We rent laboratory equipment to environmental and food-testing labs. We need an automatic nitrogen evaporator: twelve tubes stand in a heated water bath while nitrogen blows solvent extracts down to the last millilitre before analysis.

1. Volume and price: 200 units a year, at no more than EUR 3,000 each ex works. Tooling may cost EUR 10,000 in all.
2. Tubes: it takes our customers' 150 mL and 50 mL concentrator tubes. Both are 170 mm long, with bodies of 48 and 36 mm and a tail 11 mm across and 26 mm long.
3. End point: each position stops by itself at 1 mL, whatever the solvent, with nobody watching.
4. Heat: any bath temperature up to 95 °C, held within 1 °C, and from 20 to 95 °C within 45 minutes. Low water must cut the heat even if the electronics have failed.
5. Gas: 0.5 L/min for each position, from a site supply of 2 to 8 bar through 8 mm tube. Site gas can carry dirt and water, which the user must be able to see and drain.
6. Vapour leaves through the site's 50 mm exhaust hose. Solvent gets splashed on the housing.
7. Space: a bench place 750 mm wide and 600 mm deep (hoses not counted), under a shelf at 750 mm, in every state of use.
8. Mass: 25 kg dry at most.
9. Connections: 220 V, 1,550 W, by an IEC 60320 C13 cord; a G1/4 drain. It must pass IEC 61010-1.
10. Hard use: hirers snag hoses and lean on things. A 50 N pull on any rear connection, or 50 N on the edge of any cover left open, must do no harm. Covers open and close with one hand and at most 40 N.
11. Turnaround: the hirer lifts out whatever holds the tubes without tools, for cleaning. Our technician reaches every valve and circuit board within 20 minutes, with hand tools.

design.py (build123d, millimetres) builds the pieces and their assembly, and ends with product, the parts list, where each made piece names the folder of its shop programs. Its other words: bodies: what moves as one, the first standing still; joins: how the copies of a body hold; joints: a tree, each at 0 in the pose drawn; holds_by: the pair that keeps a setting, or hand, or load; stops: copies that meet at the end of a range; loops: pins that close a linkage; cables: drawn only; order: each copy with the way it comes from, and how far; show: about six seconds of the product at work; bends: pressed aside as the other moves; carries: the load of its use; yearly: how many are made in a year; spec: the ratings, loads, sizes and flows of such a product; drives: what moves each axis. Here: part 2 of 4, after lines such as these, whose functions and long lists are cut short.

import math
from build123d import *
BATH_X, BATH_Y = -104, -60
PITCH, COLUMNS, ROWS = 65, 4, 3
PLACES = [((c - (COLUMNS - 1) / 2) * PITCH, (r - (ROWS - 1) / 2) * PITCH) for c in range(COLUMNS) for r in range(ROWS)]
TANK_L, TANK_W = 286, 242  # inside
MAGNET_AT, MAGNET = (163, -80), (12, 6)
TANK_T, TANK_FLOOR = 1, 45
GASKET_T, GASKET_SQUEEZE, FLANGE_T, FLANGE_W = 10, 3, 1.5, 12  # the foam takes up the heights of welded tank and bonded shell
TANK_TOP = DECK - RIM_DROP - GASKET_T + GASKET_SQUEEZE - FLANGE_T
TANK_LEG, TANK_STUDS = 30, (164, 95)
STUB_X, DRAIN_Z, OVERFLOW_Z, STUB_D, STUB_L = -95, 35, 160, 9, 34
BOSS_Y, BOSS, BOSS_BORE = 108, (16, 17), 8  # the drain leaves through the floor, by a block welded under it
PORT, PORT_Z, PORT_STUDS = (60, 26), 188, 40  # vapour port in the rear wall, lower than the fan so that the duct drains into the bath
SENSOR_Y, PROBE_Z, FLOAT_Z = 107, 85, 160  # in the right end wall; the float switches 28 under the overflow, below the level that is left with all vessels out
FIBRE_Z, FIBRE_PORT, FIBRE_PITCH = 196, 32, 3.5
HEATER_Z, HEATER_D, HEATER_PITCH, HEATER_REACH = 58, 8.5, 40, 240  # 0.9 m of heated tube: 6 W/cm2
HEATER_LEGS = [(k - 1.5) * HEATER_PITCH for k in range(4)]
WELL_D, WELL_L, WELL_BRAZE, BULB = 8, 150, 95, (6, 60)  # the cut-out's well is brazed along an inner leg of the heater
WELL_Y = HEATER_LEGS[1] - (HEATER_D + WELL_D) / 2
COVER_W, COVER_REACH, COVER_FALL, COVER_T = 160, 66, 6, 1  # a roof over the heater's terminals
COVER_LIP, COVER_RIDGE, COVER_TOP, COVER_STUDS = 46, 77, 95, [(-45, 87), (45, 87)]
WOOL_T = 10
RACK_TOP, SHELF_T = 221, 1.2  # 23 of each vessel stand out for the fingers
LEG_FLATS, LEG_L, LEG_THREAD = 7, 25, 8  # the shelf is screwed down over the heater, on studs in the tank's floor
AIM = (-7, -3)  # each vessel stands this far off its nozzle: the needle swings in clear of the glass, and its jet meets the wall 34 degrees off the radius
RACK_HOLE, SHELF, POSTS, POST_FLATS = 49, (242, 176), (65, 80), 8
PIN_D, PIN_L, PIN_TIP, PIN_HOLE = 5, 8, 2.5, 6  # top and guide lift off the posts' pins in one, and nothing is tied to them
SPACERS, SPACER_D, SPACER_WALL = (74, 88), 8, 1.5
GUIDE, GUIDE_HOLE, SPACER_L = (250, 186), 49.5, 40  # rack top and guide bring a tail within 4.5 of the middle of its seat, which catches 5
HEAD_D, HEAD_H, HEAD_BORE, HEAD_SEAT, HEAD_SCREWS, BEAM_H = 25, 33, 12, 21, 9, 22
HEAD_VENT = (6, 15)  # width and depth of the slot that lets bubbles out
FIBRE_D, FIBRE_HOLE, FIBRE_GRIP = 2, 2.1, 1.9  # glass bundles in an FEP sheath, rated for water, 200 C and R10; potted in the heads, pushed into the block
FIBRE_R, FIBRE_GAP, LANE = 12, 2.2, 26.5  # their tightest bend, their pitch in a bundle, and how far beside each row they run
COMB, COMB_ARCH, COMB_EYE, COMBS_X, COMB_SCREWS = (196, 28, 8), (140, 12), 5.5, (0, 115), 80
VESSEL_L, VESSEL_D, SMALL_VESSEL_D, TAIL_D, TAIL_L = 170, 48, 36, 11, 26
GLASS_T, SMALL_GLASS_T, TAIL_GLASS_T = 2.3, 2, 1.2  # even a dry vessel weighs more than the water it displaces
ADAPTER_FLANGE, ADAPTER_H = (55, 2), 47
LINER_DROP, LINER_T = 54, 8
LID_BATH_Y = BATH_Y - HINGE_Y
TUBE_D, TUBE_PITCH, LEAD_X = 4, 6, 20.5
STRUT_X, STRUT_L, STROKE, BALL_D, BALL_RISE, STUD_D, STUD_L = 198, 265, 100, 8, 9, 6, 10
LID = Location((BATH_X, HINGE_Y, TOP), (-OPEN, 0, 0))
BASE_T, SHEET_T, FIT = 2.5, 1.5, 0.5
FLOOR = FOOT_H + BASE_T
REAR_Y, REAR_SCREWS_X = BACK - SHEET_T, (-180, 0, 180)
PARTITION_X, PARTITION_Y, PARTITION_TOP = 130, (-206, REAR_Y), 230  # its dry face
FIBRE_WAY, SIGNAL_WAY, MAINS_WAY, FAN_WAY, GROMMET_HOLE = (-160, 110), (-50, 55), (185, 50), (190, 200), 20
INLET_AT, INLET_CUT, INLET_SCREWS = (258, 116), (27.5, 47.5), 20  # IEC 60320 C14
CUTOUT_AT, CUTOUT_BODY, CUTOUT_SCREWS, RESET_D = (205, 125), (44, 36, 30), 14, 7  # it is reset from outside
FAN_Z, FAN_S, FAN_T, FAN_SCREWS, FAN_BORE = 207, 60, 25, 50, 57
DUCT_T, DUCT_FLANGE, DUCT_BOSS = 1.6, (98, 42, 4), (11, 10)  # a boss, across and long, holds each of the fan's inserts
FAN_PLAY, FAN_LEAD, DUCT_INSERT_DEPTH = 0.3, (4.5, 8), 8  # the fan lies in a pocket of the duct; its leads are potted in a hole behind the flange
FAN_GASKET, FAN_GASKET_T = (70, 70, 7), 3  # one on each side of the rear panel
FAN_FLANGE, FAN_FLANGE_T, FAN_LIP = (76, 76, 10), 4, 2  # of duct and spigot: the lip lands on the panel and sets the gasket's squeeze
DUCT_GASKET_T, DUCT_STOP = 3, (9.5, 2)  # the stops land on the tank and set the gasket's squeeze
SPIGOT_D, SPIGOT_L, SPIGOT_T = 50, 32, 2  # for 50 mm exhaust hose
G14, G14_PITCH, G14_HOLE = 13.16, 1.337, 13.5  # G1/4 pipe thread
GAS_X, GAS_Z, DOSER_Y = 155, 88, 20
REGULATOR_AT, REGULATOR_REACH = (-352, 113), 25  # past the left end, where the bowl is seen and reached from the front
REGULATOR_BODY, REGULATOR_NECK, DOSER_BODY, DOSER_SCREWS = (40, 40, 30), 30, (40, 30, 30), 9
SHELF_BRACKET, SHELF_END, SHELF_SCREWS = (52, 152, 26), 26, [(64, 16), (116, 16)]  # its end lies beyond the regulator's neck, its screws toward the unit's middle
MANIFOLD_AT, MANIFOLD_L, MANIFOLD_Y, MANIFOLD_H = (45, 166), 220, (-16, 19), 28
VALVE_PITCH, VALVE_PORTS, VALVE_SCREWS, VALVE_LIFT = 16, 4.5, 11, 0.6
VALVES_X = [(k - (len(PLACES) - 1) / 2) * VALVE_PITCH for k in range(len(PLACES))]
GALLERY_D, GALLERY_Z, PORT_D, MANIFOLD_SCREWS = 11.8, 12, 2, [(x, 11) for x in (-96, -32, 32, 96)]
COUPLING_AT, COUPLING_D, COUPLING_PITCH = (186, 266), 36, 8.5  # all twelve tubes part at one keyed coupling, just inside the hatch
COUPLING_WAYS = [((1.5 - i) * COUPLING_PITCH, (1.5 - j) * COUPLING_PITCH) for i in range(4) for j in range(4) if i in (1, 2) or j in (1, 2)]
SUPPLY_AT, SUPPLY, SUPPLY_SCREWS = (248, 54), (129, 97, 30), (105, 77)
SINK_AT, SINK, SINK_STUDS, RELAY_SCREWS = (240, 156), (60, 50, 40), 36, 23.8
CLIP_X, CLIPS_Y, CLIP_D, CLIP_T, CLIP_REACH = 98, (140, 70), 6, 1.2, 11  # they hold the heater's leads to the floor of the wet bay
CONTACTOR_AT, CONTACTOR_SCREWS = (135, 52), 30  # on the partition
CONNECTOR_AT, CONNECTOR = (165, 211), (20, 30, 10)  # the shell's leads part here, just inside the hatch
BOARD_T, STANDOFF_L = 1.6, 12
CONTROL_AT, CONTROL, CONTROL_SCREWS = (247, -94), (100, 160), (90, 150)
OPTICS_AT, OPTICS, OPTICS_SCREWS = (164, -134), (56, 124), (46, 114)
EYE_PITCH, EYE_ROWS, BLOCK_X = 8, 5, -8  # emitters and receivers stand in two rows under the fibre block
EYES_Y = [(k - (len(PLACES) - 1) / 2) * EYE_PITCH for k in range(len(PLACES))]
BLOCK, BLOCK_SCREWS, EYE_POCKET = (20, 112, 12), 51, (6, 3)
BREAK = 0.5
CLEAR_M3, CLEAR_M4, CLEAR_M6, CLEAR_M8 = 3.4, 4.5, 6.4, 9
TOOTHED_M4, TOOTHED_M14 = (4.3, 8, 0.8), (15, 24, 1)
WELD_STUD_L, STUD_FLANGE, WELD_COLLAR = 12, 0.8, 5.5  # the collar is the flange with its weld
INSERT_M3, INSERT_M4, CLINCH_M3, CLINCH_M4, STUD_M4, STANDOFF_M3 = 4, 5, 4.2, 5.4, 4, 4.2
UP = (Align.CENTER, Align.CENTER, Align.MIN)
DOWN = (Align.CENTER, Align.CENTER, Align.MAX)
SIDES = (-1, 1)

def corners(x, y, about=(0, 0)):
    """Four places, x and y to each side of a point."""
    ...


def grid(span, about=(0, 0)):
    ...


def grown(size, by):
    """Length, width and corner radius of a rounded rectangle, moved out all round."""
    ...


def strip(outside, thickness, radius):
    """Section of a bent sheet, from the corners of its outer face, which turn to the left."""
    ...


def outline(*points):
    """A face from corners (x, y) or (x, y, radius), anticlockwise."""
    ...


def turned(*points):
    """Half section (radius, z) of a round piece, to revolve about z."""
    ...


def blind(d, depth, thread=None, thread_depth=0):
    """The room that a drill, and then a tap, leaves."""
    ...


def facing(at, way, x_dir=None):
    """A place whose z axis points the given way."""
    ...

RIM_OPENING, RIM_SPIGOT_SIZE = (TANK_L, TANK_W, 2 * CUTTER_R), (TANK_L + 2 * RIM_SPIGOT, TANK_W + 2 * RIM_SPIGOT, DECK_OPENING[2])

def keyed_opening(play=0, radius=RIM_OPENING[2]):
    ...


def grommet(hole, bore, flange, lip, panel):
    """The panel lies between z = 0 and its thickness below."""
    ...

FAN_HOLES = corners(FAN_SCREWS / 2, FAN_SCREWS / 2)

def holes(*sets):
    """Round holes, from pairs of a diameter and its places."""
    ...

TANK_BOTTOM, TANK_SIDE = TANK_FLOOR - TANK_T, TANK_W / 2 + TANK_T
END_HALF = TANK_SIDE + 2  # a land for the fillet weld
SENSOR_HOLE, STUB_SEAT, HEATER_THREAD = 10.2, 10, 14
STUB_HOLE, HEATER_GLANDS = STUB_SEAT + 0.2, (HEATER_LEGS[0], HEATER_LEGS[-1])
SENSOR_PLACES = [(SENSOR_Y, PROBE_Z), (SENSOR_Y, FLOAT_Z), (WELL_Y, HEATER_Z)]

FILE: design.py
def make_tank_trough():
    with BuildPart() as trough:
        with BuildSketch(Plane.YZ):
            add(strip([(-TANK_SIDE, TANK_TOP), (-TANK_SIDE, TANK_BOTTOM), (TANK_SIDE, TANK_BOTTOM), (TANK_SIDE, TANK_TOP)], TANK_T, 2 * TANK_T))
        extrude(amount=TANK_L / 2, both=True)
        with BuildSketch(Plane.XZ.offset(-TANK_SIDE)):
            add(holes((STUB_HOLE, [(STUB_X, OVERFLOW_Z)])))
            with Locations((0, PORT_Z)):
                RectangleRounded(*PORT, 8)
        extrude(amount=TANK_T, dir=(0, -1, 0), mode=Mode.SUBTRACT)
        with Locations((STUB_X, BOSS_Y, TANK_FLOOR)):
            Hole(BOSS_BORE / 2, TANK_T)
    return trough.part


BOSS_DROP = TANK_BOTTOM - DRAIN_Z


def make_drain_boss():
    """Welded under the floor at z = 0; it turns the drain back to its hose stub."""
    with BuildPart() as boss:
        Box(BOSS[0], BOSS[0], BOSS[1], align=DOWN)
        add(blind(BOSS_BORE, BOSS_DROP), mode=Mode.SUBTRACT)
        with Locations(facing((0, BOSS[0] / 2, -BOSS_DROP), (0, 1, 0))):
            add(blind(STUB_HOLE, BOSS[0] / 2), mode=Mode.SUBTRACT)
    return boss.part


def make_tank_end():
    """Closes the trough and runs on down as a leg; its wet face is x = 0."""
    with BuildPart() as end:
        with BuildSketch(Plane.XZ):
            add(strip([(0, TANK_TOP), (0, FLOOR), (TANK_LEG, FLOOR)], TANK_T, 2 * TANK_T))
        extrude(amount=END_HALF, both=True)
        fillet(end.edges().filter_by(Axis.Z).group_by(Axis.X)[-1], TANK_LEG / 2)
        with Locations(*[(TANK_STUDS[0] - TANK_L / 2, side * TANK_STUDS[1], FLOOR) for side in SIDES]):
            Cylinder(CLEAR_M4 / 2, TANK_T, align=UP, mode=Mode.SUBTRACT)
    return end.part


def make_tank_sensor_end():
    with BuildPart() as end:
        add(make_tank_end())
        with BuildSketch(Plane.YZ):
            add(holes((SENSOR_HOLE, SENSOR_PLACES), (HEATER_THREAD + 0.5, [(y, HEATER_Z) for y in HEATER_GLANDS]), (FIBRE_PORT, [(0, FIBRE_Z)])))
        extrude(amount=TANK_T, mode=Mode.SUBTRACT)
    return end.part


def make_heater_cover():
    """Its flange lies on the tank's end at x = 0, with a bead of RTV silicone along its top; drips run off its lip, clear of the terminals."""
    ridge, eaves = COVER_T / 2, COVER_REACH - COVER_T / 2
    with BuildPart() as cover:
        with BuildSketch(Plane.XZ):
            with BuildLine():
                FilletPolyline((ridge, COVER_TOP), (ridge, COVER_RIDGE), (eaves, COVER_RIDGE - COVER_FALL), (eaves, COVER_LIP), radius=2.5 * COVER_T)
            trace(line_width=COVER_T)
        extrude(amount=COVER_W / 2, both=True)
        fillet(cover.edges().filter_by(Axis.X).group_by(Axis.Z)[0] + cover.edges().filter_by(Axis.X).group_by(Axis.Z)[-1], 4)
        with BuildSketch(Plane.YZ):
            add(holes((WELD_COLLAR + 0.7, COVER_STUDS)))
        extrude(amount=COVER_T, mode=Mode.SUBTRACT)
    return cover.part


def tank_ring(inside, outside, thickness):
    with BuildPart() as ring:
        with BuildSketch():
            RectangleRounded(*outside)
            RectangleRounded(*inside, mode=Mode.SUBTRACT)
        extrude(amount=thickness)
    return ring.part


def make_tank_flange():
    return tank_ring((TANK_L, TANK_W, 1), (TANK_L + 2 * FLANGE_W, TANK_W + 2 * FLANGE_W, 10), FLANGE_T)


def make_tank_gasket():
    """Lies under the rim's spigot."""
    return tank_ring(RIM_OPENING, RIM_SPIGOT_SIZE, GASKET_T)


STUB_BORE = 6.5
STUB_PROFILE = [(STUB_D / 2 - 0.6, STUB_L), (STUB_D / 2, STUB_L - 3), (STUB_D / 2, 2), (6, 2), (6, 0), (STUB_SEAT / 2, 0), (STUB_SEAT / 2, -TANK_T)]


def make_hose_stub():
    """Its collar is welded on at z = 0."""
    with BuildPart() as stub:
        revolve(turned((STUB_BORE / 2, STUB_L), (STUB_BORE / 2, -TANK_T), *STUB_PROFILE[::-1]), Axis.Z)
    return stub.part


HOSE_D, HOSE_WALL, HOSE_L = 12, 2, 136
HOSE_Y = BATH_Y + TANK_SIDE + WOOL_T + 1


def make_hose():
    with BuildPart() as hose:
        with BuildSketch():
            Circle(HOSE_D / 2)
            Circle(HOSE_D / 2 - HOSE_WALL, mode=Mode.SUBTRACT)
        extrude(amount=HOSE_L)
    return hose.part


WOOL_LOW, WOOL_HIGH, BOSS_ROOM = TANK_BOTTOM - WOOL_T, TANK_TOP - 4, BOSS[0] / 2 + 4


def wool(face, *openings):
    """A panel of needled glass wool, lying flat."""
    with BuildPart() as panel:
        with BuildSketch():
            add(face)
            for opening in openings:
                add(opening, mode=Mode.SUBTRACT)
        extrude(amount=WOOL_T)
    return panel.part


def notch(middle, half, edge, floor):
    """Four corners of a notch in an edge that runs toward +x; with a negative half, toward -x."""
    return [(middle - half, edge), (middle - half, floor), (middle + half, floor), (middle + half, edge)]


def wall_wool(half, low=WOOL_LOW, bottom=(), top=()):
    return outline((-half, low), *bottom, (half, low), (half, WOOL_HIGH), *top, (-half, WOOL_HIGH))


def make_front_insulation():
    return wool(wall_wool(TANK_L / 2 - 3))


def make_rear_insulation():
    drain, duct = notch(STUB_X, BOSS_ROOM, WOOL_LOW, TANK_FLOOR), notch(0, -DUCT_FLANGE[0] / 2 - 2, WOOL_HIGH, PORT_Z - DUCT_FLANGE[1] / 2 - 2)
    return wool(wall_wool(TANK_L / 2 - 3, bottom=drain, top=duct), holes((18, [(STUB_X, OVERFLOW_Z)])))


def make_end_insulation():
    return wool(wall_wool(END_HALF))


def make_sensor_end_insulation():
    """It ends above the heater's cover."""
    room = FIBRE_PORT / 2 + 5
    return wool(wall_wool(SENSOR_Y - 14, COVER_TOP + 2, top=notch(0, -room, WOOL_HIGH, FIBRE_Z - room)))


def make_floor_insulation():
    x, y = TANK_L / 2 - 3, TANK_W / 2 - 1
    return wool(outline((-x, -y), (x, -y), (x, y), *notch(STUB_X, -BOSS_ROOM, y, BOSS_Y - BOSS_ROOM), (-x, y)))


# ======== Exhaust

DUCT_Y = BATH_Y + TANK_SIDE + DUCT_STOP[1]
DUCT_L = REAR_Y - FAN_LIP - FAN_T - DUCT_Y


def port_flange(stud_hole):
    with BuildSketch() as flange:
        RectangleRounded(*DUCT_FLANGE[:2], 5)
        RectangleRounded(*PORT, 8, mode=Mode.SUBTRACT)
        add(holes((stud_hole, [(side * PORT_STUDS, 0) for side in SIDES])), mode=Mode.SUBTRACT)
    return flange.sketch


def make_duct_gasket():
    with BuildPart() as gasket:
        extrude(port_flange(DUCT_STOP[0] + 0.5), amount=DUCT_GASKET_T)
    return gasket.part


def make_fan_gasket():
    with BuildPart() as gasket:
        with BuildSketch():
            RectangleRounded(*FAN_GASKET)
            add(holes((FAN_BORE, [(0, 0)]), (CLEAR_M4, FAN_HOLES)), mode=Mode.SUBTRACT)
        extrude(amount=FAN_GASKET_T)
    return gasket.part


def fan_flange():
    """Its gasket lies under z = 0, inside the lip."""
    with BuildPart() as flange:
        with BuildSketch():
            RectangleRounded(*FAN_FLANGE)
        extrude(amount=FAN_FLANGE_T)
        with BuildSketch():
            RectangleRounded(*FAN_FLANGE)
            RectangleRounded(*grown(FAN_GASKET, FIT), mode=Mode.SUBTRACT)
        extrude(amount=-FAN_LIP)
    return flange.part


def make_duct():
    """From the tank's flat port at z = 0 to the rear panel, closed round the fan, so that one gasket seals it; y is up."""
    drop, boss = FAN_Z - PORT_Z, DUCT_L - DUCT_BOSS[1]
    bore, pocket = (FAN_BORE, FAN_BORE, FAN_BORE / 2 - 1), grown((FAN_S, FAN_S, 4), FAN_PLAY)
    mouth = facing((0, drop, DUCT_L + FAN_T), (0, 0, -1), (1, 0, 0))
    with BuildPart() as duct:
        for grow, mode in ((DUCT_T, Mode.ADD), (0, Mode.SUBTRACT)):
            with BuildSketch(Plane.XY.offset(DUCT_FLANGE[2])):
                RectangleRounded(PORT[0] + 2 * grow, PORT[1] + 2 * grow, 8 + grow)
            with BuildSketch(Plane.XY.offset(boss)):
                with Locations((0, drop)):
                    RectangleRounded(*grown(bore, grow))
            loft(mode=mode)
        extrude(port_flange(CLEAR_M4), amount=DUCT_FLANGE[2])
        with Locations(*[(side * PORT_STUDS, 0) for side in SIDES]):
            Cylinder(DUCT_STOP[0] / 2, DUCT_STOP[1], align=DOWN)
            Cylinder(3.1, DUCT_STOP[1], align=DOWN, mode=Mode.SUBTRACT)  # clears the stud's flange
        with BuildSketch(Plane.XY.offset(boss)):
            with Locations((0, drop)):
                RectangleRounded(*grown(bore, DUCT_T))
                add(holes((DUCT_BOSS[0], FAN_HOLES)))
        extrude(amount=DUCT_BOSS[1])
        with BuildSketch(Plane(mouth)):
            RectangleRounded(*grown(pocket, DUCT_T))
        extrude(amount=FAN_T + DUCT_T)
        add(mouth * fan_flange())
        for size, depth in ((pocket, FAN_T), (bore, FAN_T + DUCT_BOSS[1])):
            with BuildSketch(Plane(mouth)):
                RectangleRounded(*size)
            extrude(amount=depth, mode=Mode.SUBTRACT)
        with Locations(*[(x, drop + y, DUCT_L) for x, y in FAN_HOLES]):
            Cylinder(INSERT_M4 / 2, DUCT_INSERT_DEPTH, align=DOWN, mode=Mode.SUBTRACT)
        with Locations(mouth * facing((0, 0, FAN_LEAD[1]), (-1, 0, 0))):
            Cylinder(FAN_LEAD[0] / 2, FAN_S, align=UP, mode=Mode.SUBTRACT)
    return duct.part


def make_spigot():
    """Takes the exhaust hose; its bars keep fingers from the fan."""
    mouth, tube, neck = FAN_BORE / 2, SPIGOT_D / 2, FAN_FLANGE_T + 7
    with BuildPart() as spigot:
        add(fan_flange())
        extrude(holes((FAN_BORE, [(0, 0)]), (CLEAR_M4, FAN_HOLES)), amount=FAN_FLANGE_T, mode=Mode.SUBTRACT)
        bead = [(tube, SPIGOT_L - 6), (tube + 0.8, SPIGOT_L - 5), (tube - 0.6, SPIGOT_L)]
        revolve(turned((mouth, FAN_FLANGE_T), (mouth + SPIGOT_T, FAN_FLANGE_T), (tube, neck), *bead, (tube - SPIGOT_T, SPIGOT_L), (tube - SPIGOT_T, neck)), Axis.Z)
        with BuildSketch(Plane.XY.offset(neck + 2)):
            with GridLocations(9, 1, 4, 1):
                Rectangle(1.6, SPIGOT_D)
            Circle(tube - 1, mode=Mode.INTERSECT)
        extrude(amount=3)
    return spigot.part


# ======== Rack: its pieces have their origin on the middle of the vessels

BETWEEN = [(x * PITCH, y * PITCH / 2) for x in (-1, 0, 1) for y in SIDES]
SHELF_Z = TANK_FLOOR + STUD_FLANGE + LEG_L
HEAD_Z, GUIDE_Z = SHELF_Z + SHELF_T, RACK_TOP - 2 * SHELF_T - SPACER_L
POST_L, POST_TAP, HEAD_TAP = GUIDE_Z - HEAD_Z, (3.3, 13, 4, 10), (2.5, 11, 3, 8)
HEAD_HOLES = [(x + side * HEAD_SCREWS, y) for x, y in PLACES for side in SIDES]
COMB_HOLES, COMB_PILOT = [(x, side * COMB_SCREWS) for x in COMBS_X for side in SIDES], (2.3, 9.5)
COMB_EYES = [(y + side * LANE, BEAM_H - FIBRE_GAP / 2) for _, y in PLACES[:ROWS] for side in SIDES]
PIN_PROFILE = [(PIN_TIP / 2, POST_L + PIN_L), (PIN_D / 2, POST_L + PIN_L / 2), (PIN_D / 2, POST_L)]
VESSEL_Z = HEAD_Z + HEAD_H - (HEAD_SEAT - TAIL_D) / 2 - TAIL_L  # its cone lies in the head's seat


def make_rack_top():
    with BuildPart() as top:
        with BuildSketch():
            with Locations((-AIM[0], -AIM[1])):
                add(keyed_opening(1, 8))  # the tank's walls lead it on to the posts' pins
                with GridLocations(PITCH, TANK_W - 34, COLUMNS, 2):  # the fan draws the vapour down through these
                    SlotOverall(50, 8, mode=Mode.SUBTRACT)
            add(holes((RACK_HOLE, PLACES), (20, BETWEEN), (CLEAR_M4, corners(*SPACERS))), mode=Mode.SUBTRACT)
        extrude(amount=SHELF_T)
    return top.part


def make_rack_guide():
    """Stands a vessel upright before its tail reaches the head."""
    with BuildPart() as guide:
        with BuildSketch():
            RectangleRounded(*GUIDE, 20)
            add(holes((GUIDE_HOLE, PLACES), (32, BETWEEN), (CLEAR_M4, corners(*SPACERS)), (PIN_HOLE, corners(*POSTS))), mode=Mode.SUBTRACT)
        extrude(amount=SHELF_T)
    return guide.part


def make_rack_shelf():
    """Stays in the tank with the heads and their fibres, and closes the heads' bores against the bubbles that rise from the heater."""
    with BuildPart() as shelf:
        with BuildSketch():
            RectangleRounded(*SHELF, 6)
            add(holes((CLEAR_M3, HEAD_HOLES + COMB_HOLES), (40, BETWEEN), (CLEAR_M4, corners(*POSTS))), mode=Mode.SUBTRACT)
        extrude(amount=SHELF_T)
    return shelf.part


def make_rack_spacer():
    with BuildPart() as tube:
        Cylinder(SPACER_D / 2, SPACER_L, align=UP)
        Hole(SPACER_D / 2 - SPACER_WALL)
    return tube.part


def make_rack_post():
    """Screws on a leg and clamps the shelf; the guide lies on its shoulder."""
    with BuildPart() as post:
        add(hexagon(POST_FLATS, 0, POST_L))
        revolve(turned((0, POST_L), *PIN_PROFILE[::-1], (0, POST_L + PIN_L)), Axis.Z)
        with Locations(facing((0, 0, 0), (0, 0, -1))):
            add(blind(*POST_TAP), mode=Mode.SUBTRACT)
    return post.part


def make_fibre_comb():
    """Stands across the shelf, on y = 0; each eye holds the fibres of one lane, and the water passes under its arch."""
    half, height, arch, rise = COMB[0] / 2, COMB[1], COMB_ARCH[0] / 2, COMB_ARCH[1]
    with BuildPart() as comb:
        with BuildSketch():
            add(outline((-half, 0), (-arch, 0), (-arch, rise, 6), (arch, rise, 6), (arch, 0), (half, 0), (half, height, 4), (-half, height, 4)))
            add(holes((COMB_EYE, COMB_EYES)), mode=Mode.SUBTRACT)
        extrude(amount=COMB[2])
        with Locations(*[facing((side * COMB_SCREWS, 0, COMB[2] / 2), (0, -1, 0)) for side in SIDES]):
            add(blind(*COMB_PILOT), mode=Mode.SUBTRACT)
    return comb.part


def make_sensor_head():
    """An open fork that seats a vessel's cone; two fibres face each other across its tail at the 1 mL mark."""
    with BuildPart() as head:
        Cylinder(HEAD_D / 2, HEAD_H, align=UP)
        chamfer(head.edges().group_by(Axis.Z)[-1], BREAK)
        with Locations((0, 0, HEAD_H)):
            CounterSinkHole(HEAD_BORE / 2, HEAD_SEAT / 2, counter_sink_angle=90)
            Box(2 * HEAD_D, *HEAD_VENT, align=DOWN, mode=Mode.SUBTRACT)
        with Locations(facing((0, 0, BEAM_H), (0, 1, 0))):
            Hole(FIBRE_HOLE / 2)
        with Locations(*[facing((side * HEAD_SCREWS, 0, 0), (0, 0, -1)) for side in SIDES]):
            add(blind(*HEAD_TAP), mode=Mode.SUBTRACT)
    return head.part


ADAPTER_BORE, ADAPTER_D = SMALL_VESSEL_D + 1, RACK_HOLE - 0.6
ADAPTER_PROFILE = [(ADAPTER_D / 2 - 1, ADAPTER_FLANGE[1] - ADAPTER_H), (ADAPTER_D / 2, ADAPTER_FLANGE[1] - ADAPTER_H + 1), (ADAPTER_D / 2, 0), (ADAPTER_FLANGE[0] / 2, 0), (ADAPTER_FLANGE[0] / 2, ADAPTER_FLANGE[1])]


def make_adapter():
    """Drops through rack top and guide, and leads a 50 mL vessel to its head."""
    with BuildPart() as adapter:
        revolve(turned((ADAPTER_BORE / 2, ADAPTER_PROFILE[0][1]), *ADAPTER_PROFILE, (ADAPTER_BORE / 2, ADAPTER_FLANGE[1])), Axis.Z)
    return adapter.part


def vessel(d, thickness):
    with BuildPart() as glass:
        for thin, thick, mode in ((0, 0, Mode.ADD), (TAIL_GLASS_T, thickness, Mode.SUBTRACT)):
            tail, body, knee = TAIL_D / 2 - thin, d / 2 - thick, TAIL_L + thick / 2
            revolve(turned((0, thin), (tail, thin, tail - 0.5), (tail, knee), (body, knee + body - tail, 5 - thick), (body, VESSEL_L), (0, VESSEL_L)), Axis.Z, mode=mode)
    return glass.part


def make_large_vessel():
    return vessel(VESSEL_D, GLASS_T)


def make_small_vessel():
    return vessel(SMALL_VESSEL_D, SMALL_GLASS_T)


# ======== Gas train

VALVE_TAP, OUTLET_TAP, BACK_TAP, END_TAP = (2.5, 9, 3, 7.5), (4.2, 8, 5, 5.5), (3.3, 11, 4, 8), 10
OUTLET_D, FEED_DEPTH, RISER_DEPTH, OUTLET_DEPTH = PORT_D + 1, 12, MANIFOLD_H - GALLERY_Z, MANIFOLD_Y[1] - VALVE_PORTS + 1


def make_manifold():
    """One gallery feeds twelve valves on the top face; each valve's outlet leaves by the +y side."""
    with BuildPart() as block:
        with Locations((0, MANIFOLD_Y[0], 0)):
            Box(MANIFOLD_L, MANIFOLD_Y[1] - MANIFOLD_Y[0], MANIFOLD_H, align=(Align.CENTER, Align.MIN, Align.MIN))
        with Locations(*[facing((side * MANIFOLD_L / 2, -VALVE_PORTS, GALLERY_Z), (side, 0, 0)) for side in SIDES]):
            Hole(GALLERY_D / 2, MANIFOLD_L / 2)
            Hole(G14 / 2, END_TAP)
        with Locations(*[(x, side * VALVE_SCREWS, MANIFOLD_H) for x in VALVES_X for side in SIDES]):
            add(blind(*VALVE_TAP), mode=Mode.SUBTRACT)
        with Locations(*[(x, -VALVE_PORTS, MANIFOLD_H) for x in VALVES_X]):
            Hole(PORT_D / 2, FEED_DEPTH)
        with Locations(*[facing((x, MANIFOLD_Y[1], GALLERY_Z), (0, 1, 0)) for x in VALVES_X]):
            add(blind(*OUTLET_TAP), mode=Mode.SUBTRACT)
            add(blind(OUTLET_D, OUTLET_DEPTH), mode=Mode.SUBTRACT)
        with Locations(*[(x, VALVE_PORTS, MANIFOLD_H) for x in VALVES_X]):
            add(blind(PORT_D, RISER_DEPTH), mode=Mode.SUBTRACT)
        with Locations(*[facing((x, y, 0), (0, 0, -1)) for x, y in MANIFOLD_SCREWS]):
            add(blind(*BACK_TAP), mode=Mode.SUBTRACT)
    return block.part


def make_regulator_bracket():
    reach, width, height = SHELF_BRACKET
    with BuildPart() as bracket:
        with BuildSketch(Plane.XZ.offset(-SHELF_END)):
            add(strip([(0, height), (0, 0), (reach, 0)], SHEET_T, SHEET_T))
        extrude(amount=width, dir=(0, -1, 0))
        fillet(bracket.edges().filter_by(Axis.Z).group_by(Axis.X)[-1], 10)
        with Locations((REGULATOR_REACH, 0, 0)):
            Hole(REGULATOR_NECK / 2 + 0.25)
        with Locations(*[facing((0, -x, z), (1, 0, 0)) for x, z in SHELF_SCREWS]):
            Hole(CLEAR_M4 / 2)
    return bracket.part


# ======== Boards

EYES = [(side * EYE_ROWS, y) for side in SIDES for y in EYES_Y]
BLOCK_HOLES = [(0, side * BLOCK_SCREWS) for side in SIDES]
BLOCK_TAP, FIBRE_LEAD_IN = (2.5, 10, 3, 8), (3.5, 1)
BOARD_HOLE, BOARD_R = 3.2, 2


def board(size, screws):
    with BuildPart() as bare:
        with BuildSketch():
            RectangleRounded(*size, BOARD_R)
            add(holes((BOARD_HOLE, screws)), mode=Mode.SUBTRACT)
        extrude(amount=BOARD_T)
    return bare.part


def make_control_board():
    return board(CONTROL, grid(CONTROL_SCREWS))


def make_optics_board():
    return board(OPTICS, grid(OPTICS_SCREWS) + [(BLOCK_X + x, y) for x, y in BLOCK_HOLES])


def make_fibre_block():
    """Holds each fibre over its emitter or receiver, and shades them from each other."""
    with BuildPart() as block:
        Box(*BLOCK, align=UP)
        with Locations(*EYES):
            Hole(FIBRE_GRIP / 2)
            Cylinder(EYE_POCKET[0] / 2, EYE_POCKET[1], align=UP, mode=Mode.SUBTRACT)
        with Locations(*[(x, y, BLOCK[2]) for x, y in EYES]):
            add(blind(*FIBRE_LEAD_IN), mode=Mode.SUBTRACT)
        with Locations(*[facing((x, y, 0), (0, 0, -1)) for x, y in BLOCK_HOLES]):
            add(blind(*BLOCK_TAP), mode=Mode.SUBTRACT)
    return block.part


# ======== Bought units

VALVE_BASE, VALVE_H, VALVE_SEAT, PLUNGER = 10, 38, 5, (5, 17)


def make_valve():
    """Direct acting and closed at rest: the plunger covers a 1.2 mm seat."""
    with BuildPart() as valve:
        Box(VALVE_PITCH - 1, 2 * VALVE_SCREWS + 6, VALVE_BASE, align=UP)
        Box(VALVE_PITCH - 1, 15, VALVE_H, align=UP)
        chamfer(valve.edges().group_by(Axis.Z)[-1], 1)
        with Locations(*[(0, side * VALVE_SCREWS) for side in SIDES]):
            Hole(1.6)
        for y, height in ((-VALVE_PORTS, VALVE_SEAT), (VALVE_PORTS, 3)):
            with Locations((0, y)):
                Cylinder(PORT_D / 2, height, align=UP, mode=Mode.SUBTRACT)
        with Locations((0, -0.8, 1.4)):
            Box(1.6, VALVE_PORTS + 0.8, 1.6, align=(Align.CENTER, Align.MIN, Align.MIN), mode=Mode.SUBTRACT)
        with Locations((0, 0, VALVE_SEAT)):
            Cylinder(0.6, 3, align=DOWN, mode=Mode.SUBTRACT)
            Cylinder(6, 2, align=UP, mode=Mode.SUBTRACT)
            Cylinder(PLUNGER[0] / 2 + 0.04, PLUNGER[1] + VALVE_LIFT, align=UP, mode=Mode.SUBTRACT)
    return valve.part


def make_plunger():
    with BuildPart() as plunger:
        with Locations((0, 0, VALVE_SEAT)):
            Cylinder(PLUNGER[0] / 2, PLUNGER[1], align=UP)
    return plunger.part


def hexagon(flats, low, high):
    with BuildPart() as prism:
        with BuildSketch(Plane.XY.offset(low)):
            RegularPolygon(flats / 2, 6, major_radius=False)
        extrude(amount=high - low)
    return prism.part


SMALL_FITTING, LARGE_FITTING, FEMALE_H = 16.5, 21, 10  # heights over the seat


def push_in(tube, thread, thread_l, flats, height, bore):
    with BuildPart() as fitting:
        body, collar = tube / 2 + 2.8, tube / 2 + 2
        revolve(turned((bore / 2, -thread_l), (thread / 2, -thread_l), (thread / 2, 0), (body, 0), (body, height - 2), (collar, height - 2), (collar, height), (tube / 2 + 0.1, height), (tube / 2 + 0.1, 3), (bore / 2, 3)), Axis.Z)
        add(hexagon(flats, 0, 3))
        Hole(bore / 2)
    return fitting.part


def make_outlet_fitting():
    return push_in(4, 5, 4, 10, SMALL_FITTING, 2.5)


def make_gas_fitting():
    return push_in(8, G14, 7, 16, LARGE_FITTING, 6)


def g14_socket():
    with BuildPart() as socket:
        add(hexagon(17, 0, FEMALE_H))
        Hole(3)
        Cylinder(G14 / 2, FEMALE_H - 2, align=UP, mode=Mode.SUBTRACT)
    return socket.part


TEE_HALF, GAS_ELBOW = 21, (15.5, 23.5)  # the elbow's axis over its seat, and its reach


def make_gas_bulkhead():
    """A tee along y; its branch, up z, takes the pressure switch."""
    with BuildPart() as tee:
        for way in ((0, 1, 0), (0, -1, 0), (0, 0, 1)):
            with Locations(facing((0, 0, 0), way, (1, 0, 0))):
                Cylinder(7, TEE_HALF, align=UP)
                add(hexagon(17, TEE_HALF - 11, TEE_HALF))
        add(g14_ports(TEE_HALF, 8), mode=Mode.SUBTRACT)
        with Locations((0, 0, TEE_HALF)):
            Hole(G14 / 2, 9)
            Hole(3, TEE_HALF)
    return tee.part


def make_gas_elbow():
    """The tube comes from +x."""
    height, reach = GAS_ELBOW
    with BuildPart() as elbow:
        add(hexagon(16, 0, 5.5))
        Cylinder(G14 / 2, 7, align=DOWN)
        Cylinder(7.5, height + 7.5, align=UP)
        with Locations(facing((0, 0, height), (1, 0, 0))):
            Cylinder(7, reach - 2.5, align=UP)
            Cylinder(6, reach, align=UP)
            Cylinder(4.1, reach, align=UP, mode=Mode.SUBTRACT)
        with Locations((0, 0, height)):
            Cylinder(2.8, 2 * height, align=DOWN, mode=Mode.SUBTRACT)
    return elbow.part


def barbs(low):
    """Half section of a tail for 8 mm hose, 22 long."""
    teeth = [p for k in range(3) for p in ((3.9, low + 7 + 5 * k), (STUB_D / 2, low + 7 + 5 * k))]
    return turned((3, low), (3.9, low), *teeth, (3.9, low + 22), (3, low + 22))


def make_hose_bulkhead():
    with BuildPart() as fitting:
        add(g14_socket())
        revolve(barbs(FEMALE_H), Axis.Z)
    return fitting.part


def make_overflow_tail():
    with BuildPart() as fitting:
        add(hexagon(17, 0, 6))
        Cylinder(G14 / 2, 8, align=DOWN)
        Hole(3)
        revolve(barbs(6), Axis.Z)
    return fitting.part


DRAIN_HALF, DRAIN_THREAD, DRAIN_BORE, DRAIN_BALL, DRAIN_STEM, DRAIN_NECK, DRAIN_H = 21, 9, 8, 11.2, 5, 16.7, 27
DRAIN_RING = (14.2, 18, 1.5)  # it keeps the open handle off the panel


def make_drain_valve():
    """The pipe lies along x, with the male end at -x and the ball on the origin."""
    seat = DRAIN_THREAD - DRAIN_HALF
    with BuildPart() as valve:
        Cylinder(DRAIN_STEM / 2 + 2.5, DRAIN_NECK, align=UP)
        with Locations(facing((0, 0, 0), (1, 0, 0), (0, 1, 0))):
            Cylinder(G14 / 2, DRAIN_HALF, align=DOWN)
            Cylinder(9.5, -2 * seat)
            add(hexagon(20, seat, seat + 5))
            add(hexagon(20, DRAIN_HALF - 11, DRAIN_HALF))
            Hole(DRAIN_BORE / 2)
            with Locations((0, 0, DRAIN_HALF)):
                Hole(G14 / 2, DRAIN_THREAD)
        Sphere(DRAIN_BALL / 2 + 0.15, mode=Mode.SUBTRACT)
        Cylinder(DRAIN_STEM / 2 + 0.1, DRAIN_H, align=UP, mode=Mode.SUBTRACT)
    return valve.part


def make_drain_handle():
    """Ball, stem and T handle, open."""
    with BuildPart() as handle:
        Sphere(DRAIN_BALL / 2)
        Cylinder(DRAIN_STEM / 2, DRAIN_H, align=UP)
        Cylinder(DRAIN_BORE / 2, DRAIN_BALL, rotation=(0, 90, 0), mode=Mode.SUBTRACT)
        with BuildSketch(Plane.XY.offset(DRAIN_H)):
            Circle(DRAIN_STEM / 2 + 2.5)
            SlotOverall(24, 5.5)
        extrude(amount=DRAIN_NECK + 0.3 - DRAIN_H)
        fillet(handle.faces().sort_by(Axis.Z)[-1].edges(), 0.8)
    return handle.part


def make_hose_clip():
    with BuildPart() as clip:
        with BuildSketch():
            Circle(HOSE_D / 2 + 0.6)
            with Locations(*[(HOSE_D / 2 + 2, side * 2.5) for side in SIDES]):
                Rectangle(6, 0.8)
            Circle(HOSE_D / 2 - 0.2, mode=Mode.SUBTRACT)
        extrude(amount=3.5, both=True)
    return clip.part


ELBOW_H, ELBOW_REACH = 13, 17


def make_elbow():
    """Screws on a nozzle holder and clamps it to the plate; the tube comes from -y."""
    with BuildPart() as elbow:
        add(hexagon(8, 0, 7))
        Cylinder(3.9, ELBOW_H + 5, align=UP)
        with Locations(facing((0, 0, ELBOW_H), (0, -1, 0))):
            Cylinder(4.7, ELBOW_REACH - 2, align=UP)
            Cylinder(3.8, ELBOW_REACH, align=UP)
            Cylinder(2.1, ELBOW_REACH, align=UP, mode=Mode.SUBTRACT)
        Cylinder(2.5, 6.5, align=UP, mode=Mode.SUBTRACT)
        Cylinder(1.25, ELBOW_H + 1, align=UP, mode=Mode.SUBTRACT)
    return elbow.part


SOCKET_BACK, SOCKET_NOSE, SOCKET_D, RING_D, RING_GRIP, PLUG_END, TUBE_SEAT = 22, 17, 38, 44, 10, 46, 14

COUPLING_KEY, COUPLING_NUT = (11, 11, SOCKET_NOSE), (COUPLING_D, 42, 6)


def coupling_ways(mouth, way):
    """Twelve bores, each with a push-in seat at the given height."""
    with BuildPart() as bores:
        with Locations(*[facing((x, y, mouth), (0, 0, way)) for x, y in COUPLING_WAYS]):
            Cylinder(TUBE_D / 2 + 0.1, TUBE_SEAT, align=DOWN)
            Cylinder(1.25, PLUG_END, align=DOWN)
    return bores.part


def make_tube_socket():
    """Its flange bears on the tunnel wall at z = 0."""
    body, flange, nose = COUPLING_D / 2, RING_D / 2, SOCKET_D / 2
    with BuildPart() as socket:
        revolve(turned((0, -SOCKET_BACK), (body, -SOCKET_BACK), (body, 0), (flange, 0), (flange, 3), (nose, 3), (nose, SOCKET_NOSE), (0, SOCKET_NOSE)), Axis.Z)
        add(coupling_ways(-SOCKET_BACK, -1), mode=Mode.SUBTRACT)
        with Locations(COUPLING_KEY):
            Cylinder(1.6, 6, align=DOWN, mode=Mode.SUBTRACT)
    return socket.part


def make_tube_plug():
    """A pin lets it on one way only, and a ring draws it home by hand."""
    # The ring is drawn as part of the plug
    body, ring, nose, lip = COUPLING_D / 2, RING_D / 2, SOCKET_D / 2, SOCKET_NOSE - RING_GRIP
    with BuildPart() as plug:
        revolve(turned((0, SOCKET_NOSE), (nose, SOCKET_NOSE), (nose, lip), (ring, lip), (ring, SOCKET_NOSE + 8, 2), (body, SOCKET_NOSE + 8), (body, PLUG_END), (0, PLUG_END)), Axis.Z)
        add(coupling_ways(PLUG_END, 1), mode=Mode.SUBTRACT)
        with Locations(COUPLING_KEY):
            Cylinder(1.5, 5, align=DOWN)
    return plug.part


def g14_ports(half, bore=4):
    """The way through a unit along y, with a G1/4 port at each end."""
    with BuildPart() as way:
        with Locations(*[facing((0, side * half, 0), (0, side, 0)) for side in SIDES]):
            Cylinder(G14 / 2, 9, align=DOWN)
            Cylinder(bore / 2, half, align=DOWN)
    return way.part


def make_regulator():
    """Filter bowl below, preset knob above; it hangs by its neck."""
    top, neck = REGULATOR_BODY[2] / 2, REGULATOR_NECK / 2
    with BuildPart() as unit:
        Box(*REGULATOR_BODY)
        chamfer(unit.edges().filter_by(Axis.Z), 4)
        revolve(turned((0, top), (neck, top), (neck, top + 11), (13, top + 11), (13, top + 37, 3), (0, top + 37)), Axis.Z)
        revolve(turned((0, -top - 44), (3, -top - 44), (3, -top - 38), (16, -top - 38, 10), (16, -top), (0, -top)), Axis.Z)
        add(g14_ports(REGULATOR_BODY[1] / 2), mode=Mode.SUBTRACT)
    return unit.part


def make_regulator_nut():
    with BuildPart() as nut:
        with BuildSketch():
            RegularPolygon(18, 8, major_radius=False)
            Circle(REGULATOR_NECK / 2, mode=Mode.SUBTRACT)
        extrude(amount=6)
    return nut.part


DOSER_BACK, DOSER_COIL = PARTITION_X - GAS_X, (26, 52)


def make_proportional_valve():
    with BuildPart() as unit:
        with Locations((DOSER_BACK, 0, 0)):
            Box(*DOSER_BODY, align=(Align.MIN, Align.CENTER, Align.CENTER))
        Cylinder(DOSER_COIL[0] / 2, DOSER_COIL[1], align=UP)
        chamfer(unit.edges().group_by(Axis.Z)[-1], 1.5)
        add(g14_ports(DOSER_BODY[1] / 2), mode=Mode.SUBTRACT)
        with Locations(*[facing((DOSER_BACK, side * DOSER_SCREWS, 0), (-1, 0, 0)) for side in SIDES]):
            Hole(2, 9)
    return unit.part


TRANSDUCER_L, GAS_SWITCH_L = 38, 30


def gauge(flats, length):
    with BuildPart() as unit:
        add(hexagon(flats, 0, 8))
        Cylinder(flats / 2 - 0.5, length, align=UP)
        chamfer(unit.edges().group_by(Axis.Z)[-1], 2)
        Cylinder(G14 / 2, 7, align=DOWN)
    return unit.part


def make_transducer():
    return gauge(19, TRANSDUCER_L)


def make_gas_switch():
    return gauge(17, GAS_SWITCH_L)


SENSOR_SEAL, SENSOR_THREAD = (1.5, 0.3), 10  # the washer's thickness and squeeze; the thread's reach from the wet face
SENSOR_SHOULDER = SENSOR_SEAL[1] - SENSOR_SEAL[0]


def sensor_gland():
    """M10 x 1, through the tank's wall from its wet face at z = 0."""
    with BuildPart() as gland:
        add(hexagon(15, SENSOR_SHOULDER - 5, SENSOR_SHOULDER))
        with Locations((0, 0, SENSOR_THREAD)):
            Cylinder(5, SENSOR_THREAD - SENSOR_SHOULDER, align=DOWN)
    return gland.part


def make_probe():
    with BuildPart() as probe:
        add(sensor_gland())
        Cylinder(2, 70, align=DOWN)
    return probe.part


def make_float_switch():
    """Its stem hangs along x."""
    with BuildPart() as switch:
        add(sensor_gland())
        Cylinder(3, 25, align=DOWN)
        with Locations(facing((-4, 0, -25), (1, 0, 0))):
            Cylinder(4, 52, align=UP)
            with Locations((0, 0, 24)):
                Cylinder(11, 22, align=UP)
        fillet(switch.edges().filter_by(GeomType.CIRCLE).filter_by(lambda e: abs(e.radius - 11) < 0.01), 5)
    return switch.part


def make_sensor_seal():
    with BuildPart() as seal:
        Cylinder(7.5, SENSOR_SEAL[0], align=DOWN)
        Hole(5)
    return seal.part


def make_thermowell():
    """The heater's leg lies along its +y side; the braze between them is drawn with the well."""
    with BuildPart() as well:
        add(sensor_gland())
        Cylinder(WELL_D / 2, WELL_L, align=DOWN)
        with BuildSketch(Plane.XY.offset(-WELL_L)):
            Rectangle(WELL_D / 2, (WELL_D + HEATER_D) / 2, align=(Align.CENTER, Align.MIN))
            with Locations((0, HEATER_LEGS[1] - WELL_Y)):
                Circle(HEATER_D / 2, mode=Mode.SUBTRACT)
        extrude(amount=WELL_BRAZE)
        with Locations((0, 0, SENSOR_THREAD)):
            Hole(BULB[0] / 2 + 0.05, SENSOR_THREAD + WELL_L - 1)
    return well.part


def make_cutout_bulb():
    with BuildPart() as bulb:
        Cylinder(BULB[0] / 2, BULB[1], align=UP)
        fillet(bulb.edges().filter_by(GeomType.CIRCLE), 2)
    return bulb.part


HEATER_SEAL, HEATER_GLAND_L, HEATER_TIP, HEATER_WASHER = (20, 2, 0.4), 23, 40, (15, 28, 2.5)  # the seal: across, thick, squeeze
HEATER_SHOULDER = HEATER_SEAL[2] - HEATER_SEAL[1]
HEATER_NUT, HEATER_FOOT, TAG_T, TAG_REACH = (HEATER_THREAD, 21, 7), 170, 0.8, 26


def make_heater():
    """A sheathed element bent to a W, through the tank's wall from its wet face at z = 0; a foot under its legs stands on the floor."""
    bend, end = HEATER_PITCH / 2, HEATER_SHOULDER + HEATER_GLAND_L + 3
    far, near = bend + HEATER_D / 2 - HEATER_REACH, -50
    levels = (end, far, near, far, end)
    with BuildPart() as heater:
        with BuildLine(Plane.XZ) as path:
            for x, start, stop in zip(HEATER_LEGS, levels, levels[1:]):
                Line((x, start), (x, stop))
                if stop != end:
                    TangentArc((x, stop), (x + HEATER_PITCH, stop), tangent=(0, stop - start))
        with BuildSketch(Plane.XY.offset(end)):
            with Locations((HEATER_LEGS[0], 0)):
                Circle(HEATER_D / 2)
        sweep(path=path.wire())
        with Locations(*[(x, 0, HEATER_SHOULDER) for x in HEATER_GLANDS]):
            add(hexagon(19, -5, 0))
            Cylinder(HEATER_THREAD / 2, HEATER_GLAND_L, align=UP)
        with Locations(*[(x, 0, end) for x in HEATER_GLANDS]):
            Cylinder(HEATER_D / 2 - 0.5, 5, align=UP)
            Box(6.3, 0.8, HEATER_TIP - end, align=UP)
        with BuildSketch(Plane.XY.offset(-HEATER_FOOT)):
            Rectangle(3 * HEATER_PITCH + 12, 7, align=(Align.CENTER, Align.MAX))
            with Locations(*[(side * HEATER_PITCH, 0) for side in SIDES]):
                Rectangle(10, HEATER_Z - TANK_FLOOR, align=(Align.CENTER, Align.MAX))
        extrude(amount=1.5)
    return heater.part


def make_earth_tag():
    """Locked between two nuts on a gland of the heater, so that its grip owes nothing to the seal; its tab points along x."""
    with BuildPart() as tag:
        with BuildSketch():
            Circle(TOOTHED_M14[1] / 2)
            Rectangle(TAG_REACH, 6.3, align=(Align.MIN, Align.CENTER))
            Circle(HEATER_THREAD / 2 + 0.1, mode=Mode.SUBTRACT)
        extrude(amount=TAG_T)
    return tag.part


def make_heater_seal():
    with BuildPart() as seal:
        Cylinder(HEATER_SEAL[0] / 2, HEATER_SEAL[1], align=DOWN)
        Hole(HEATER_THREAD / 2)
    return seal.part


CUTOUT_TAP, CUTOUT_TABS = 6, [(side * 8, -CUTOUT_BODY[1] / 2 - 9, -CUTOUT_BODY[2] / 2) for side in SIDES]


def make_cutout():
    """It lies behind the rear panel at z = 0, with its tabs down; only the reset button comes through."""
    # The button is drawn as part of the case
    with BuildPart() as cutout:
        Box(*CUTOUT_BODY, align=DOWN)
        fillet(cutout.edges().filter_by(Axis.Z), 3)
        Cylinder(RESET_D / 2, 6, align=UP)
        with Locations(*[(side * CUTOUT_SCREWS, 0) for side in SIDES]):
            Cylinder(2, CUTOUT_TAP, align=DOWN, mode=Mode.SUBTRACT)
        with Locations(*CUTOUT_TABS):
            Box(6.3, 10, 0.8, align=(Align.CENTER, Align.MIN, Align.CENTER))
    return cutout.part


CONTACTOR_BODY, CONTACTOR_FLANGE, CONTACTOR_TIP = (50.5, 33.5, 42), (68.5, 2), 53
CONTACTOR_TABS, CONTACTOR_POLES = {"coil": -18, "in": 2, "out": 18}, 8


def make_contactor():
    with BuildPart() as contactor:
        with BuildSketch():
            RectangleRounded(CONTACTOR_FLANGE[0], CONTACTOR_BODY[1], 4)
            add(holes((CLEAR_M4, [(side * CONTACTOR_SCREWS, 0) for side in SIDES])), mode=Mode.SUBTRACT)
        extrude(amount=CONTACTOR_FLANGE[1])
        Box(*CONTACTOR_BODY, align=UP)
        with Locations(*[(x, side * CONTACTOR_POLES) for x in CONTACTOR_TABS.values() for side in SIDES]):
            Box(0.8, 6.3, CONTACTOR_TIP, align=UP)
    return contactor.part


def make_shell_connector():
    """Plug and socket, mated; the leads enter along y."""
    with BuildPart() as connector:
        Box(*CONNECTOR, align=UP)
        with Locations((0, 0, CONNECTOR[2])):
            Box(6, 12, 3, align=UP)
    return connector.part


FAN_HUB, FAN_ARM, FAN_BLADES = 31, 3, 7


def make_fan_frame():
    """Its outlet face is z = 0; the air flows toward -z."""
    with BuildPart() as frame:
        with BuildSketch():
            RectangleRounded(FAN_S, FAN_S, 4)
            add(holes((FAN_BORE, [(0, 0)]), (4.3, FAN_HOLES)), mode=Mode.SUBTRACT)
        extrude(amount=FAN_T)
        with BuildSketch():
            Circle(FAN_HUB / 2)
            with PolarLocations(FAN_S / 4 - 0.4, 3):
                Rectangle(FAN_S / 2 - 1, 3.8)
        extrude(amount=FAN_ARM)
        Cylinder(1.5, FAN_T - 6, align=UP)
    return frame.part


def make_fan_rotor():
    low, high, tip = FAN_ARM + 0.4, FAN_T - 0.5, FAN_BORE / 2 - 0.8
    with BuildPart() as blade:
        for r, lean in ((FAN_HUB / 2 - 3, 62), (tip + 2, 42)):
            half = 0.45 * (high - low) / math.sin(math.radians(lean))
            with BuildSketch(Plane((r, 0, (low + high) / 2), (0, math.cos(math.radians(lean)), math.sin(math.radians(lean))), (1, 0, 0))):
                Rectangle(2 * half, 1)
        loft()
        Cylinder(tip, FAN_T, align=UP, mode=Mode.INTERSECT)
    with BuildPart() as rotor:
        revolve(turned((1.53, low), (FAN_HUB / 2, low), (FAN_HUB / 2, high, 1.2), (0, high), (0, FAN_T - 5.9), (1.53, FAN_T - 5.9)), Axis.Z)
        with PolarLocations(0, FAN_BLADES):
            add(blade.part)
    return rotor.part


SUPPLY_STEP, SUPPLY_PITCH, SUPPLY_TERMINAL_H, SUPPLY_TAP = 17, 9.5, 19.5, 2  # a screw may go no deeper than SUPPLY_TAP
SUPPLY_ROW = ((SUPPLY[0] - SUPPLY_STEP) / 2, 3 + 3.5 * SUPPLY_PITCH - SUPPLY[1] / 2)
SUPPLY_TERMINALS = {name: (SUPPLY_ROW[0], SUPPLY_ROW[1] + (k - 3) * SUPPLY_PITCH) for k, name in enumerate(("live", "neutral", "earth", "minus 2", "minus", "plus 2", "plus"))}
SUPPLY_ROW_L = len(SUPPLY_TERMINALS) * SUPPLY_PITCH + 1.5


def make_power_supply():
    """Its terminals are at +x."""
    length, width, height = SUPPLY
    with BuildPart() as supply:
        Box(length, width, 1.5, align=UP)
        with Locations((-SUPPLY_STEP / 2, 0, 0)):
            Box(length - SUPPLY_STEP, width, height, align=UP)
        with BuildSketch(Plane.XY.offset(height)):
            with Locations((-SUPPLY_STEP / 2, 0)):
                with GridLocations(8, 8, 12, 10):
                    Circle(2.5)
        extrude(amount=-1, mode=Mode.SUBTRACT)
        with Locations((SUPPLY_ROW[0] - 1, SUPPLY_ROW[1])):
            Box(SUPPLY_STEP - 2, SUPPLY_ROW_L, SUPPLY_TERMINAL_H - 2.5, align=UP)
            with GridLocations(1, SUPPLY_PITCH, 1, len(SUPPLY_TERMINALS) + 1):
                Box(SUPPLY_STEP - 2, 1.5, height - 5, align=UP)
        with Locations(*SUPPLY_TERMINALS.values()):
            Cylinder(3.3, SUPPLY_TERMINAL_H, align=UP)
        with Locations(*grid(SUPPLY_SCREWS)):
            Cylinder(1.5, SUPPLY_TAP, align=UP, mode=Mode.SUBTRACT)
    return supply.part


def make_terminal_cover():
    with BuildPart() as cover:
        with Locations((SUPPLY[0] / 2, SUPPLY_ROW[1], SUPPLY[2] - 0.5)):
            for reach, drop in ((SUPPLY_STEP - 0.3, 1.2), (1.2, 7)):
                Box(reach, SUPPLY_ROW_L, drop, align=(Align.MAX, Align.CENTER, Align.MAX))
    return cover.part


SINK_FOOT, RELAY, RELAY_BASE, RELAY_TERMINALS, RELAY_TERMINAL_H = 3, (60, 45, 23), 3, (24, 13), 17


def make_heat_sink():
    length, width, height = SINK
    with BuildPart() as sink:
        with BuildSketch(Plane.XZ):
            Rectangle(2 * SINK_STUDS + 12, SINK_FOOT, align=(Align.CENTER, Align.MIN))
            Rectangle(8, height, align=(Align.CENTER, Align.MIN))
            with Locations((0, height)):
                Rectangle(length, 7, align=(Align.CENTER, Align.MAX))
            with Locations(*[(0, z) for z in range(9, height - 8, 6)]):
                Rectangle(length, 1.6)
        extrude(amount=width / 2, both=True)
        with Locations(*[(side * SINK_STUDS, 0, SINK_FOOT) for side in SIDES]):
            Hole(CLEAR_M4 / 2, SINK_FOOT)
        with Locations(*[(side * RELAY_SCREWS, 0, height) for side in SIDES]):
            Hole(2, 7)
    return sink.part


def make_relay():
    with BuildPart() as relay:
        Box(*RELAY, align=UP)
        fillet(relay.edges().filter_by(Axis.Z), 2)
        with Locations(*[(side * (RELAY_SCREWS + 2), 0, RELAY_BASE) for side in SIDES]):
            Box(14, 10, RELAY[2], align=UP, mode=Mode.SUBTRACT)
        with Locations(*[(side * RELAY_SCREWS, 0) for side in SIDES]):
            Hole(CLEAR_M4 / 2)
        with Locations(*[(x, y, RELAY_TERMINAL_H - 3) for x, y in corners(*RELAY_TERMINALS)]):
            Box(14, 11, RELAY[2], align=UP, mode=Mode.SUBTRACT)
            Cylinder(3.5, 3, align=UP)
    return relay.part


INLET_T, INLET_BEHIND, INLET_SWITCH_Y, INLET_PINS_Y = 3, 32, 14, -13.5
INLET_TABS = {"live": (-5, INLET_SWITCH_Y), "neutral": (5, INLET_SWITCH_Y), "earth": (0, INLET_PINS_Y + 2)}


def make_inlet():
    """IEC 60320 C14 with a fuse drawer and a two-pole switch; the panel's outside is z = 0."""
    with BuildPart() as inlet:
        with BuildSketch():
            RectangleRounded(INLET_CUT[0] + 3.5, INLET_CUT[1] + 4, 2)
            SlotCenterToCenter(2 * INLET_SCREWS, 10)
        extrude(amount=INLET_T)
        with Locations(*[(side * INLET_SCREWS, 0, INLET_T) for side in SIDES]):
            CounterSinkHole(CLEAR_M3 / 2, SUNK_HEAD / 2, counter_sink_angle=90)
        with BuildSketch():
            RectangleRounded(INLET_CUT[0] - 0.4, INLET_CUT[1] - 0.4, 2.3)
        extrude(amount=8 - INLET_BEHIND)
        with Locations(*INLET_TABS.values()):
            Box(0.8, 4.8, INLET_BEHIND, align=DOWN)
        with BuildSketch(Plane.XY.offset(INLET_T)):
            with Locations((0, INLET_PINS_Y)):
                Polygon((-12.3, -8.3), (12.3, -8.3), (12.3, 3.3), (7.3, 8.3), (-7.3, 8.3), (-12.3, 3.3), align=None)
                with Locations((-7, -2), (7, -2), (0, 2)):
                    Rectangle(2, 4, mode=Mode.SUBTRACT)
        extrude(amount=-16.5, mode=Mode.SUBTRACT)
        with BuildSketch(Plane.XY.offset(INLET_T)):
            Rectangle(24, 8)
            Rectangle(23, 7, mode=Mode.SUBTRACT)
        extrude(amount=-1.5, mode=Mode.SUBTRACT)
        with BuildSketch(Plane.XZ.offset(-INLET_SWITCH_Y)):
            Polygon((-9, INLET_T), (9, INLET_T), (9, INLET_T + 4), (0, INLET_T + 1.2), (-9, INLET_T + 1), align=None)
        extrude(amount=6, both=True)
    return inlet.part


REED, REED_OFFSET = (7, 28, 6), 10  # one end lies over the magnet, whose field then runs along the reed


def make_lid_switch():
    with BuildPart() as reed:
        Box(*REED, align=UP)
        fillet(reed.edges().filter_by(Axis.Y).group_by(Axis.Z)[-1], 2)
    return reed.part


def make_magnet():
    with BuildPart() as magnet:
        Cylinder(MAGNET[0] / 2, MAGNET[1], align=UP)
    return magnet.part


def make_panel_grommet():
    return grommet(GROMMET_HOLE, 15, 25, 2, SHEET_T)


def make_tank_grommet():
    """Each fibre is drawn through a tight hole of its own in the web."""
    bore = FIBRE_PORT - 6
    with BuildPart() as ring:
        add(grommet(FIBRE_PORT, bore, FIBRE_PORT + 6, 2, TANK_T))
        with BuildSketch(Plane.XY.offset(-TANK_T / 2)):
            Circle(bore / 2)
            with GridLocations(FIBRE_PITCH, FIBRE_PITCH, 2 * ROWS, COLUMNS):
                Circle(FIBRE_GRIP / 2, mode=Mode.SUBTRACT)
        extrude(amount=1.5, both=True)
    return ring.part


def make_fibre_tie():
    """Drawn shut round the bundle; its head lies toward the tank's wall."""
    bundle = (COLUMNS * FIBRE_GAP, 2 * ROWS * FIBRE_GAP, FIBRE_D / 2)
    with BuildPart() as tie:
        with BuildSketch():
            RectangleRounded(*grown(bundle, 1))
            with Locations((bundle[0] / 2 + 2, 0)):
                Rectangle(4, 4.5)
            RectangleRounded(*bundle, mode=Mode.SUBTRACT)
        extrude(amount=1.25, both=True)
    return tie.part


def make_rack_leg():
    """A hexagon standoff, with its tapped end down on a stud."""
    with BuildPart() as leg:
        add(hexagon(LEG_FLATS, 0, LEG_L))
        Cylinder(STUD_M4 / 2, LEG_L + LEG_THREAD, align=UP)
        Cylinder(STUD_M4 / 2, LEG_THREAD, align=UP, mode=Mode.SUBTRACT)
    return leg.part


def make_cable_clip():
    """The leads run along y over the origin; its legs lie shut on the stud."""
    bore, reach = CLIP_D / 2, CLIP_REACH + 5
    with BuildPart() as clip:
        with BuildSketch(Plane.XZ):
            Rectangle(reach, 2 * CLIP_T, align=Align.MIN)
            with Locations((0, bore + CLIP_T)):
                Circle(bore + CLIP_T)
                Circle(bore, mode=Mode.SUBTRACT)
        extrude(amount=5, both=True)
        fillet(clip.edges().filter_by(Axis.Z).group_by(Axis.X)[-1], 4)
        with Locations((CLIP_REACH, 0)):
            Hole(2.2)
    return clip.part


# ======== Standard fasteners

BUTTON_HEADS, PAN_HEADS, CAP_HEADS = {4: (7.6, 2.2, 2.5)}, {2.9: (5.5, 2.4), 3: (5.6, 2.4)}, {3: (5.5, 3, 2.5), 4: (7, 4, 3)}
SUNK_HEAD = 6.72


def shank(d, length):
    return [(0, -length), (0.38 * d, -length), (d / 2, 0.12 * d - length), (d / 2, 0)]


def make_button_screw(d, length):
    head, height, key = BUTTON_HEADS[d]
    with BuildPart() as screw:
        revolve(turned(*shank(d, length), (head / 2, 0), (head / 2, 0.4), (0.35 * head, 0.75 * height, 2), (0.22 * head, height), (0, height)), Axis.Z)
        add(hexagon(key, 0.7, height), mode=Mode.SUBTRACT)
    return screw.part


def make_cap_screw(d, length):
    head, height, key = CAP_HEADS[d]
    with BuildPart() as screw:
        revolve(turned(*shank(d, length), (head / 2, 0), (head / 2, height, 0.3), (0, height)), Axis.Z)
        add(hexagon(key, height / 2, height), mode=Mode.SUBTRACT)
    return screw.part


def make_pan_screw(d, length):
    head, height = PAN_HEADS[d]
    with BuildPart() as screw:
        revolve(turned(*shank(d, length), (head / 2, 0), (head / 2, height, 1.3), (0, height)), Axis.Z)
        with BuildSketch(Plane.XY.offset(height)):
            Rectangle(2.8, 0.7)
            Rectangle(0.7, 2.8)
        extrude(amount=-1.4, mode=Mode.SUBTRACT)
    return screw.part


def make_sunk_screw(d, length):
    with BuildPart() as screw:
        revolve(turned(*shank(d, length)[:-1], (d / 2, (d - SUNK_HEAD) / 2), (SUNK_HEAD / 2, 0), (0, 0)), Axis.Z)
        add(hexagon(2, -1.2, 0), mode=Mode.SUBTRACT)
    return screw.part


def make_foot_bolt():
    with BuildPart() as bolt:
        revolve(turned(*shank(8, 12), (0, 0)), Axis.Z)
        add(hexagon(13, 0, 5.3))
    return bolt.part


def make_nut(d, flats, height):
    with BuildPart() as nut:
        add(hexagon(flats, 0, height))
        Hole(d / 2)
    return nut.part


def make_lock_nut():
    with BuildPart() as nut:
        add(hexagon(10, 0, 5.2))
        revolve(turned((0, 5.2), (4.7, 5.2), (4, 7), (0, 7)), Axis.Z)
        Hole(STUD_D / 2)
    return nut.part


FLANGE_NUT_H = 4.6


def make_flange_nut():
    """M4, wide enough to span a hole that clears a weld stud's collar."""
    # The teeth under its flange are left off
    with BuildPart() as nut:
        add(hexagon(7, 0, FLANGE_NUT_H))
        revolve(turned((0, 0), (5, 0), (5, 0.8), (3.5, 1.5), (0, 1.5)), Axis.Z)
        Hole(STUD_M4 / 2)
    return nut.part


def make_washer(bore, d, thickness):
    with BuildPart() as washer:
        Cylinder(d / 2, thickness, align=UP)
        Hole(bore / 2)
    return washer.part


def make_lock_washer(bore, d, thickness):
    with BuildPart() as washer:
        with BuildSketch():
            Circle(d / 2)
            Circle(bore / 2, mode=Mode.SUBTRACT)
            with PolarLocations(d / 2, int(d) + 1):
                Rectangle((d - bore) / 2, 0.7, mode=Mode.SUBTRACT)
        extrude(amount=thickness)
    return washer.part


def make_insert(d, length):
    with BuildPart() as insert:
        Cylinder((d + 1) / 2, length, align=DOWN)
        Hole(d / 2)
    return insert.part


def make_clinch_nut(d, hole, body, height):
    with BuildPart() as nut:
        revolve(turned((d / 2, -0.9), (hole / 2, -0.9), (hole / 2, 0), (body / 2, 0), (body / 2, height), (d / 2, height)), Axis.Z)
    return nut.part


def make_standoff():
    with BuildPart() as standoff:
        Cylinder(STANDOFF_M3 / 2, STANDOFF_L, align=UP)
        Hole(1.5)
    return standoff.part


def make_stud():
    with BuildPart() as stud:
        Cylinder(STUD_M4 / 2, 12, align=UP)
        chamfer(stud.edges().group_by(Axis.Z)[-1], 0.45)
    return stud.part


def make_weld_stud(d, length):
    with BuildPart() as stud:
        Cylinder(WELD_COLLAR / 2, STUD_FLANGE, align=UP)
        Cylinder(d / 2, length, align=UP)
    return stud.part


# ======== Where the sub-assemblies stand

X, Y, Z = Vector(1, 0, 0), Vector(0, 1, 0), Vector(0, 0, 1)
BATH = Pos(BATH_X, BATH_Y, 0)
RACK = BATH * Pos(*AIM)
PLATE_AT = LID * Pos(0, LID_BATH_Y, -LINER_DROP)
MANIFOLD = facing((PARTITION_X, *MANIFOLD_AT), X, Y)
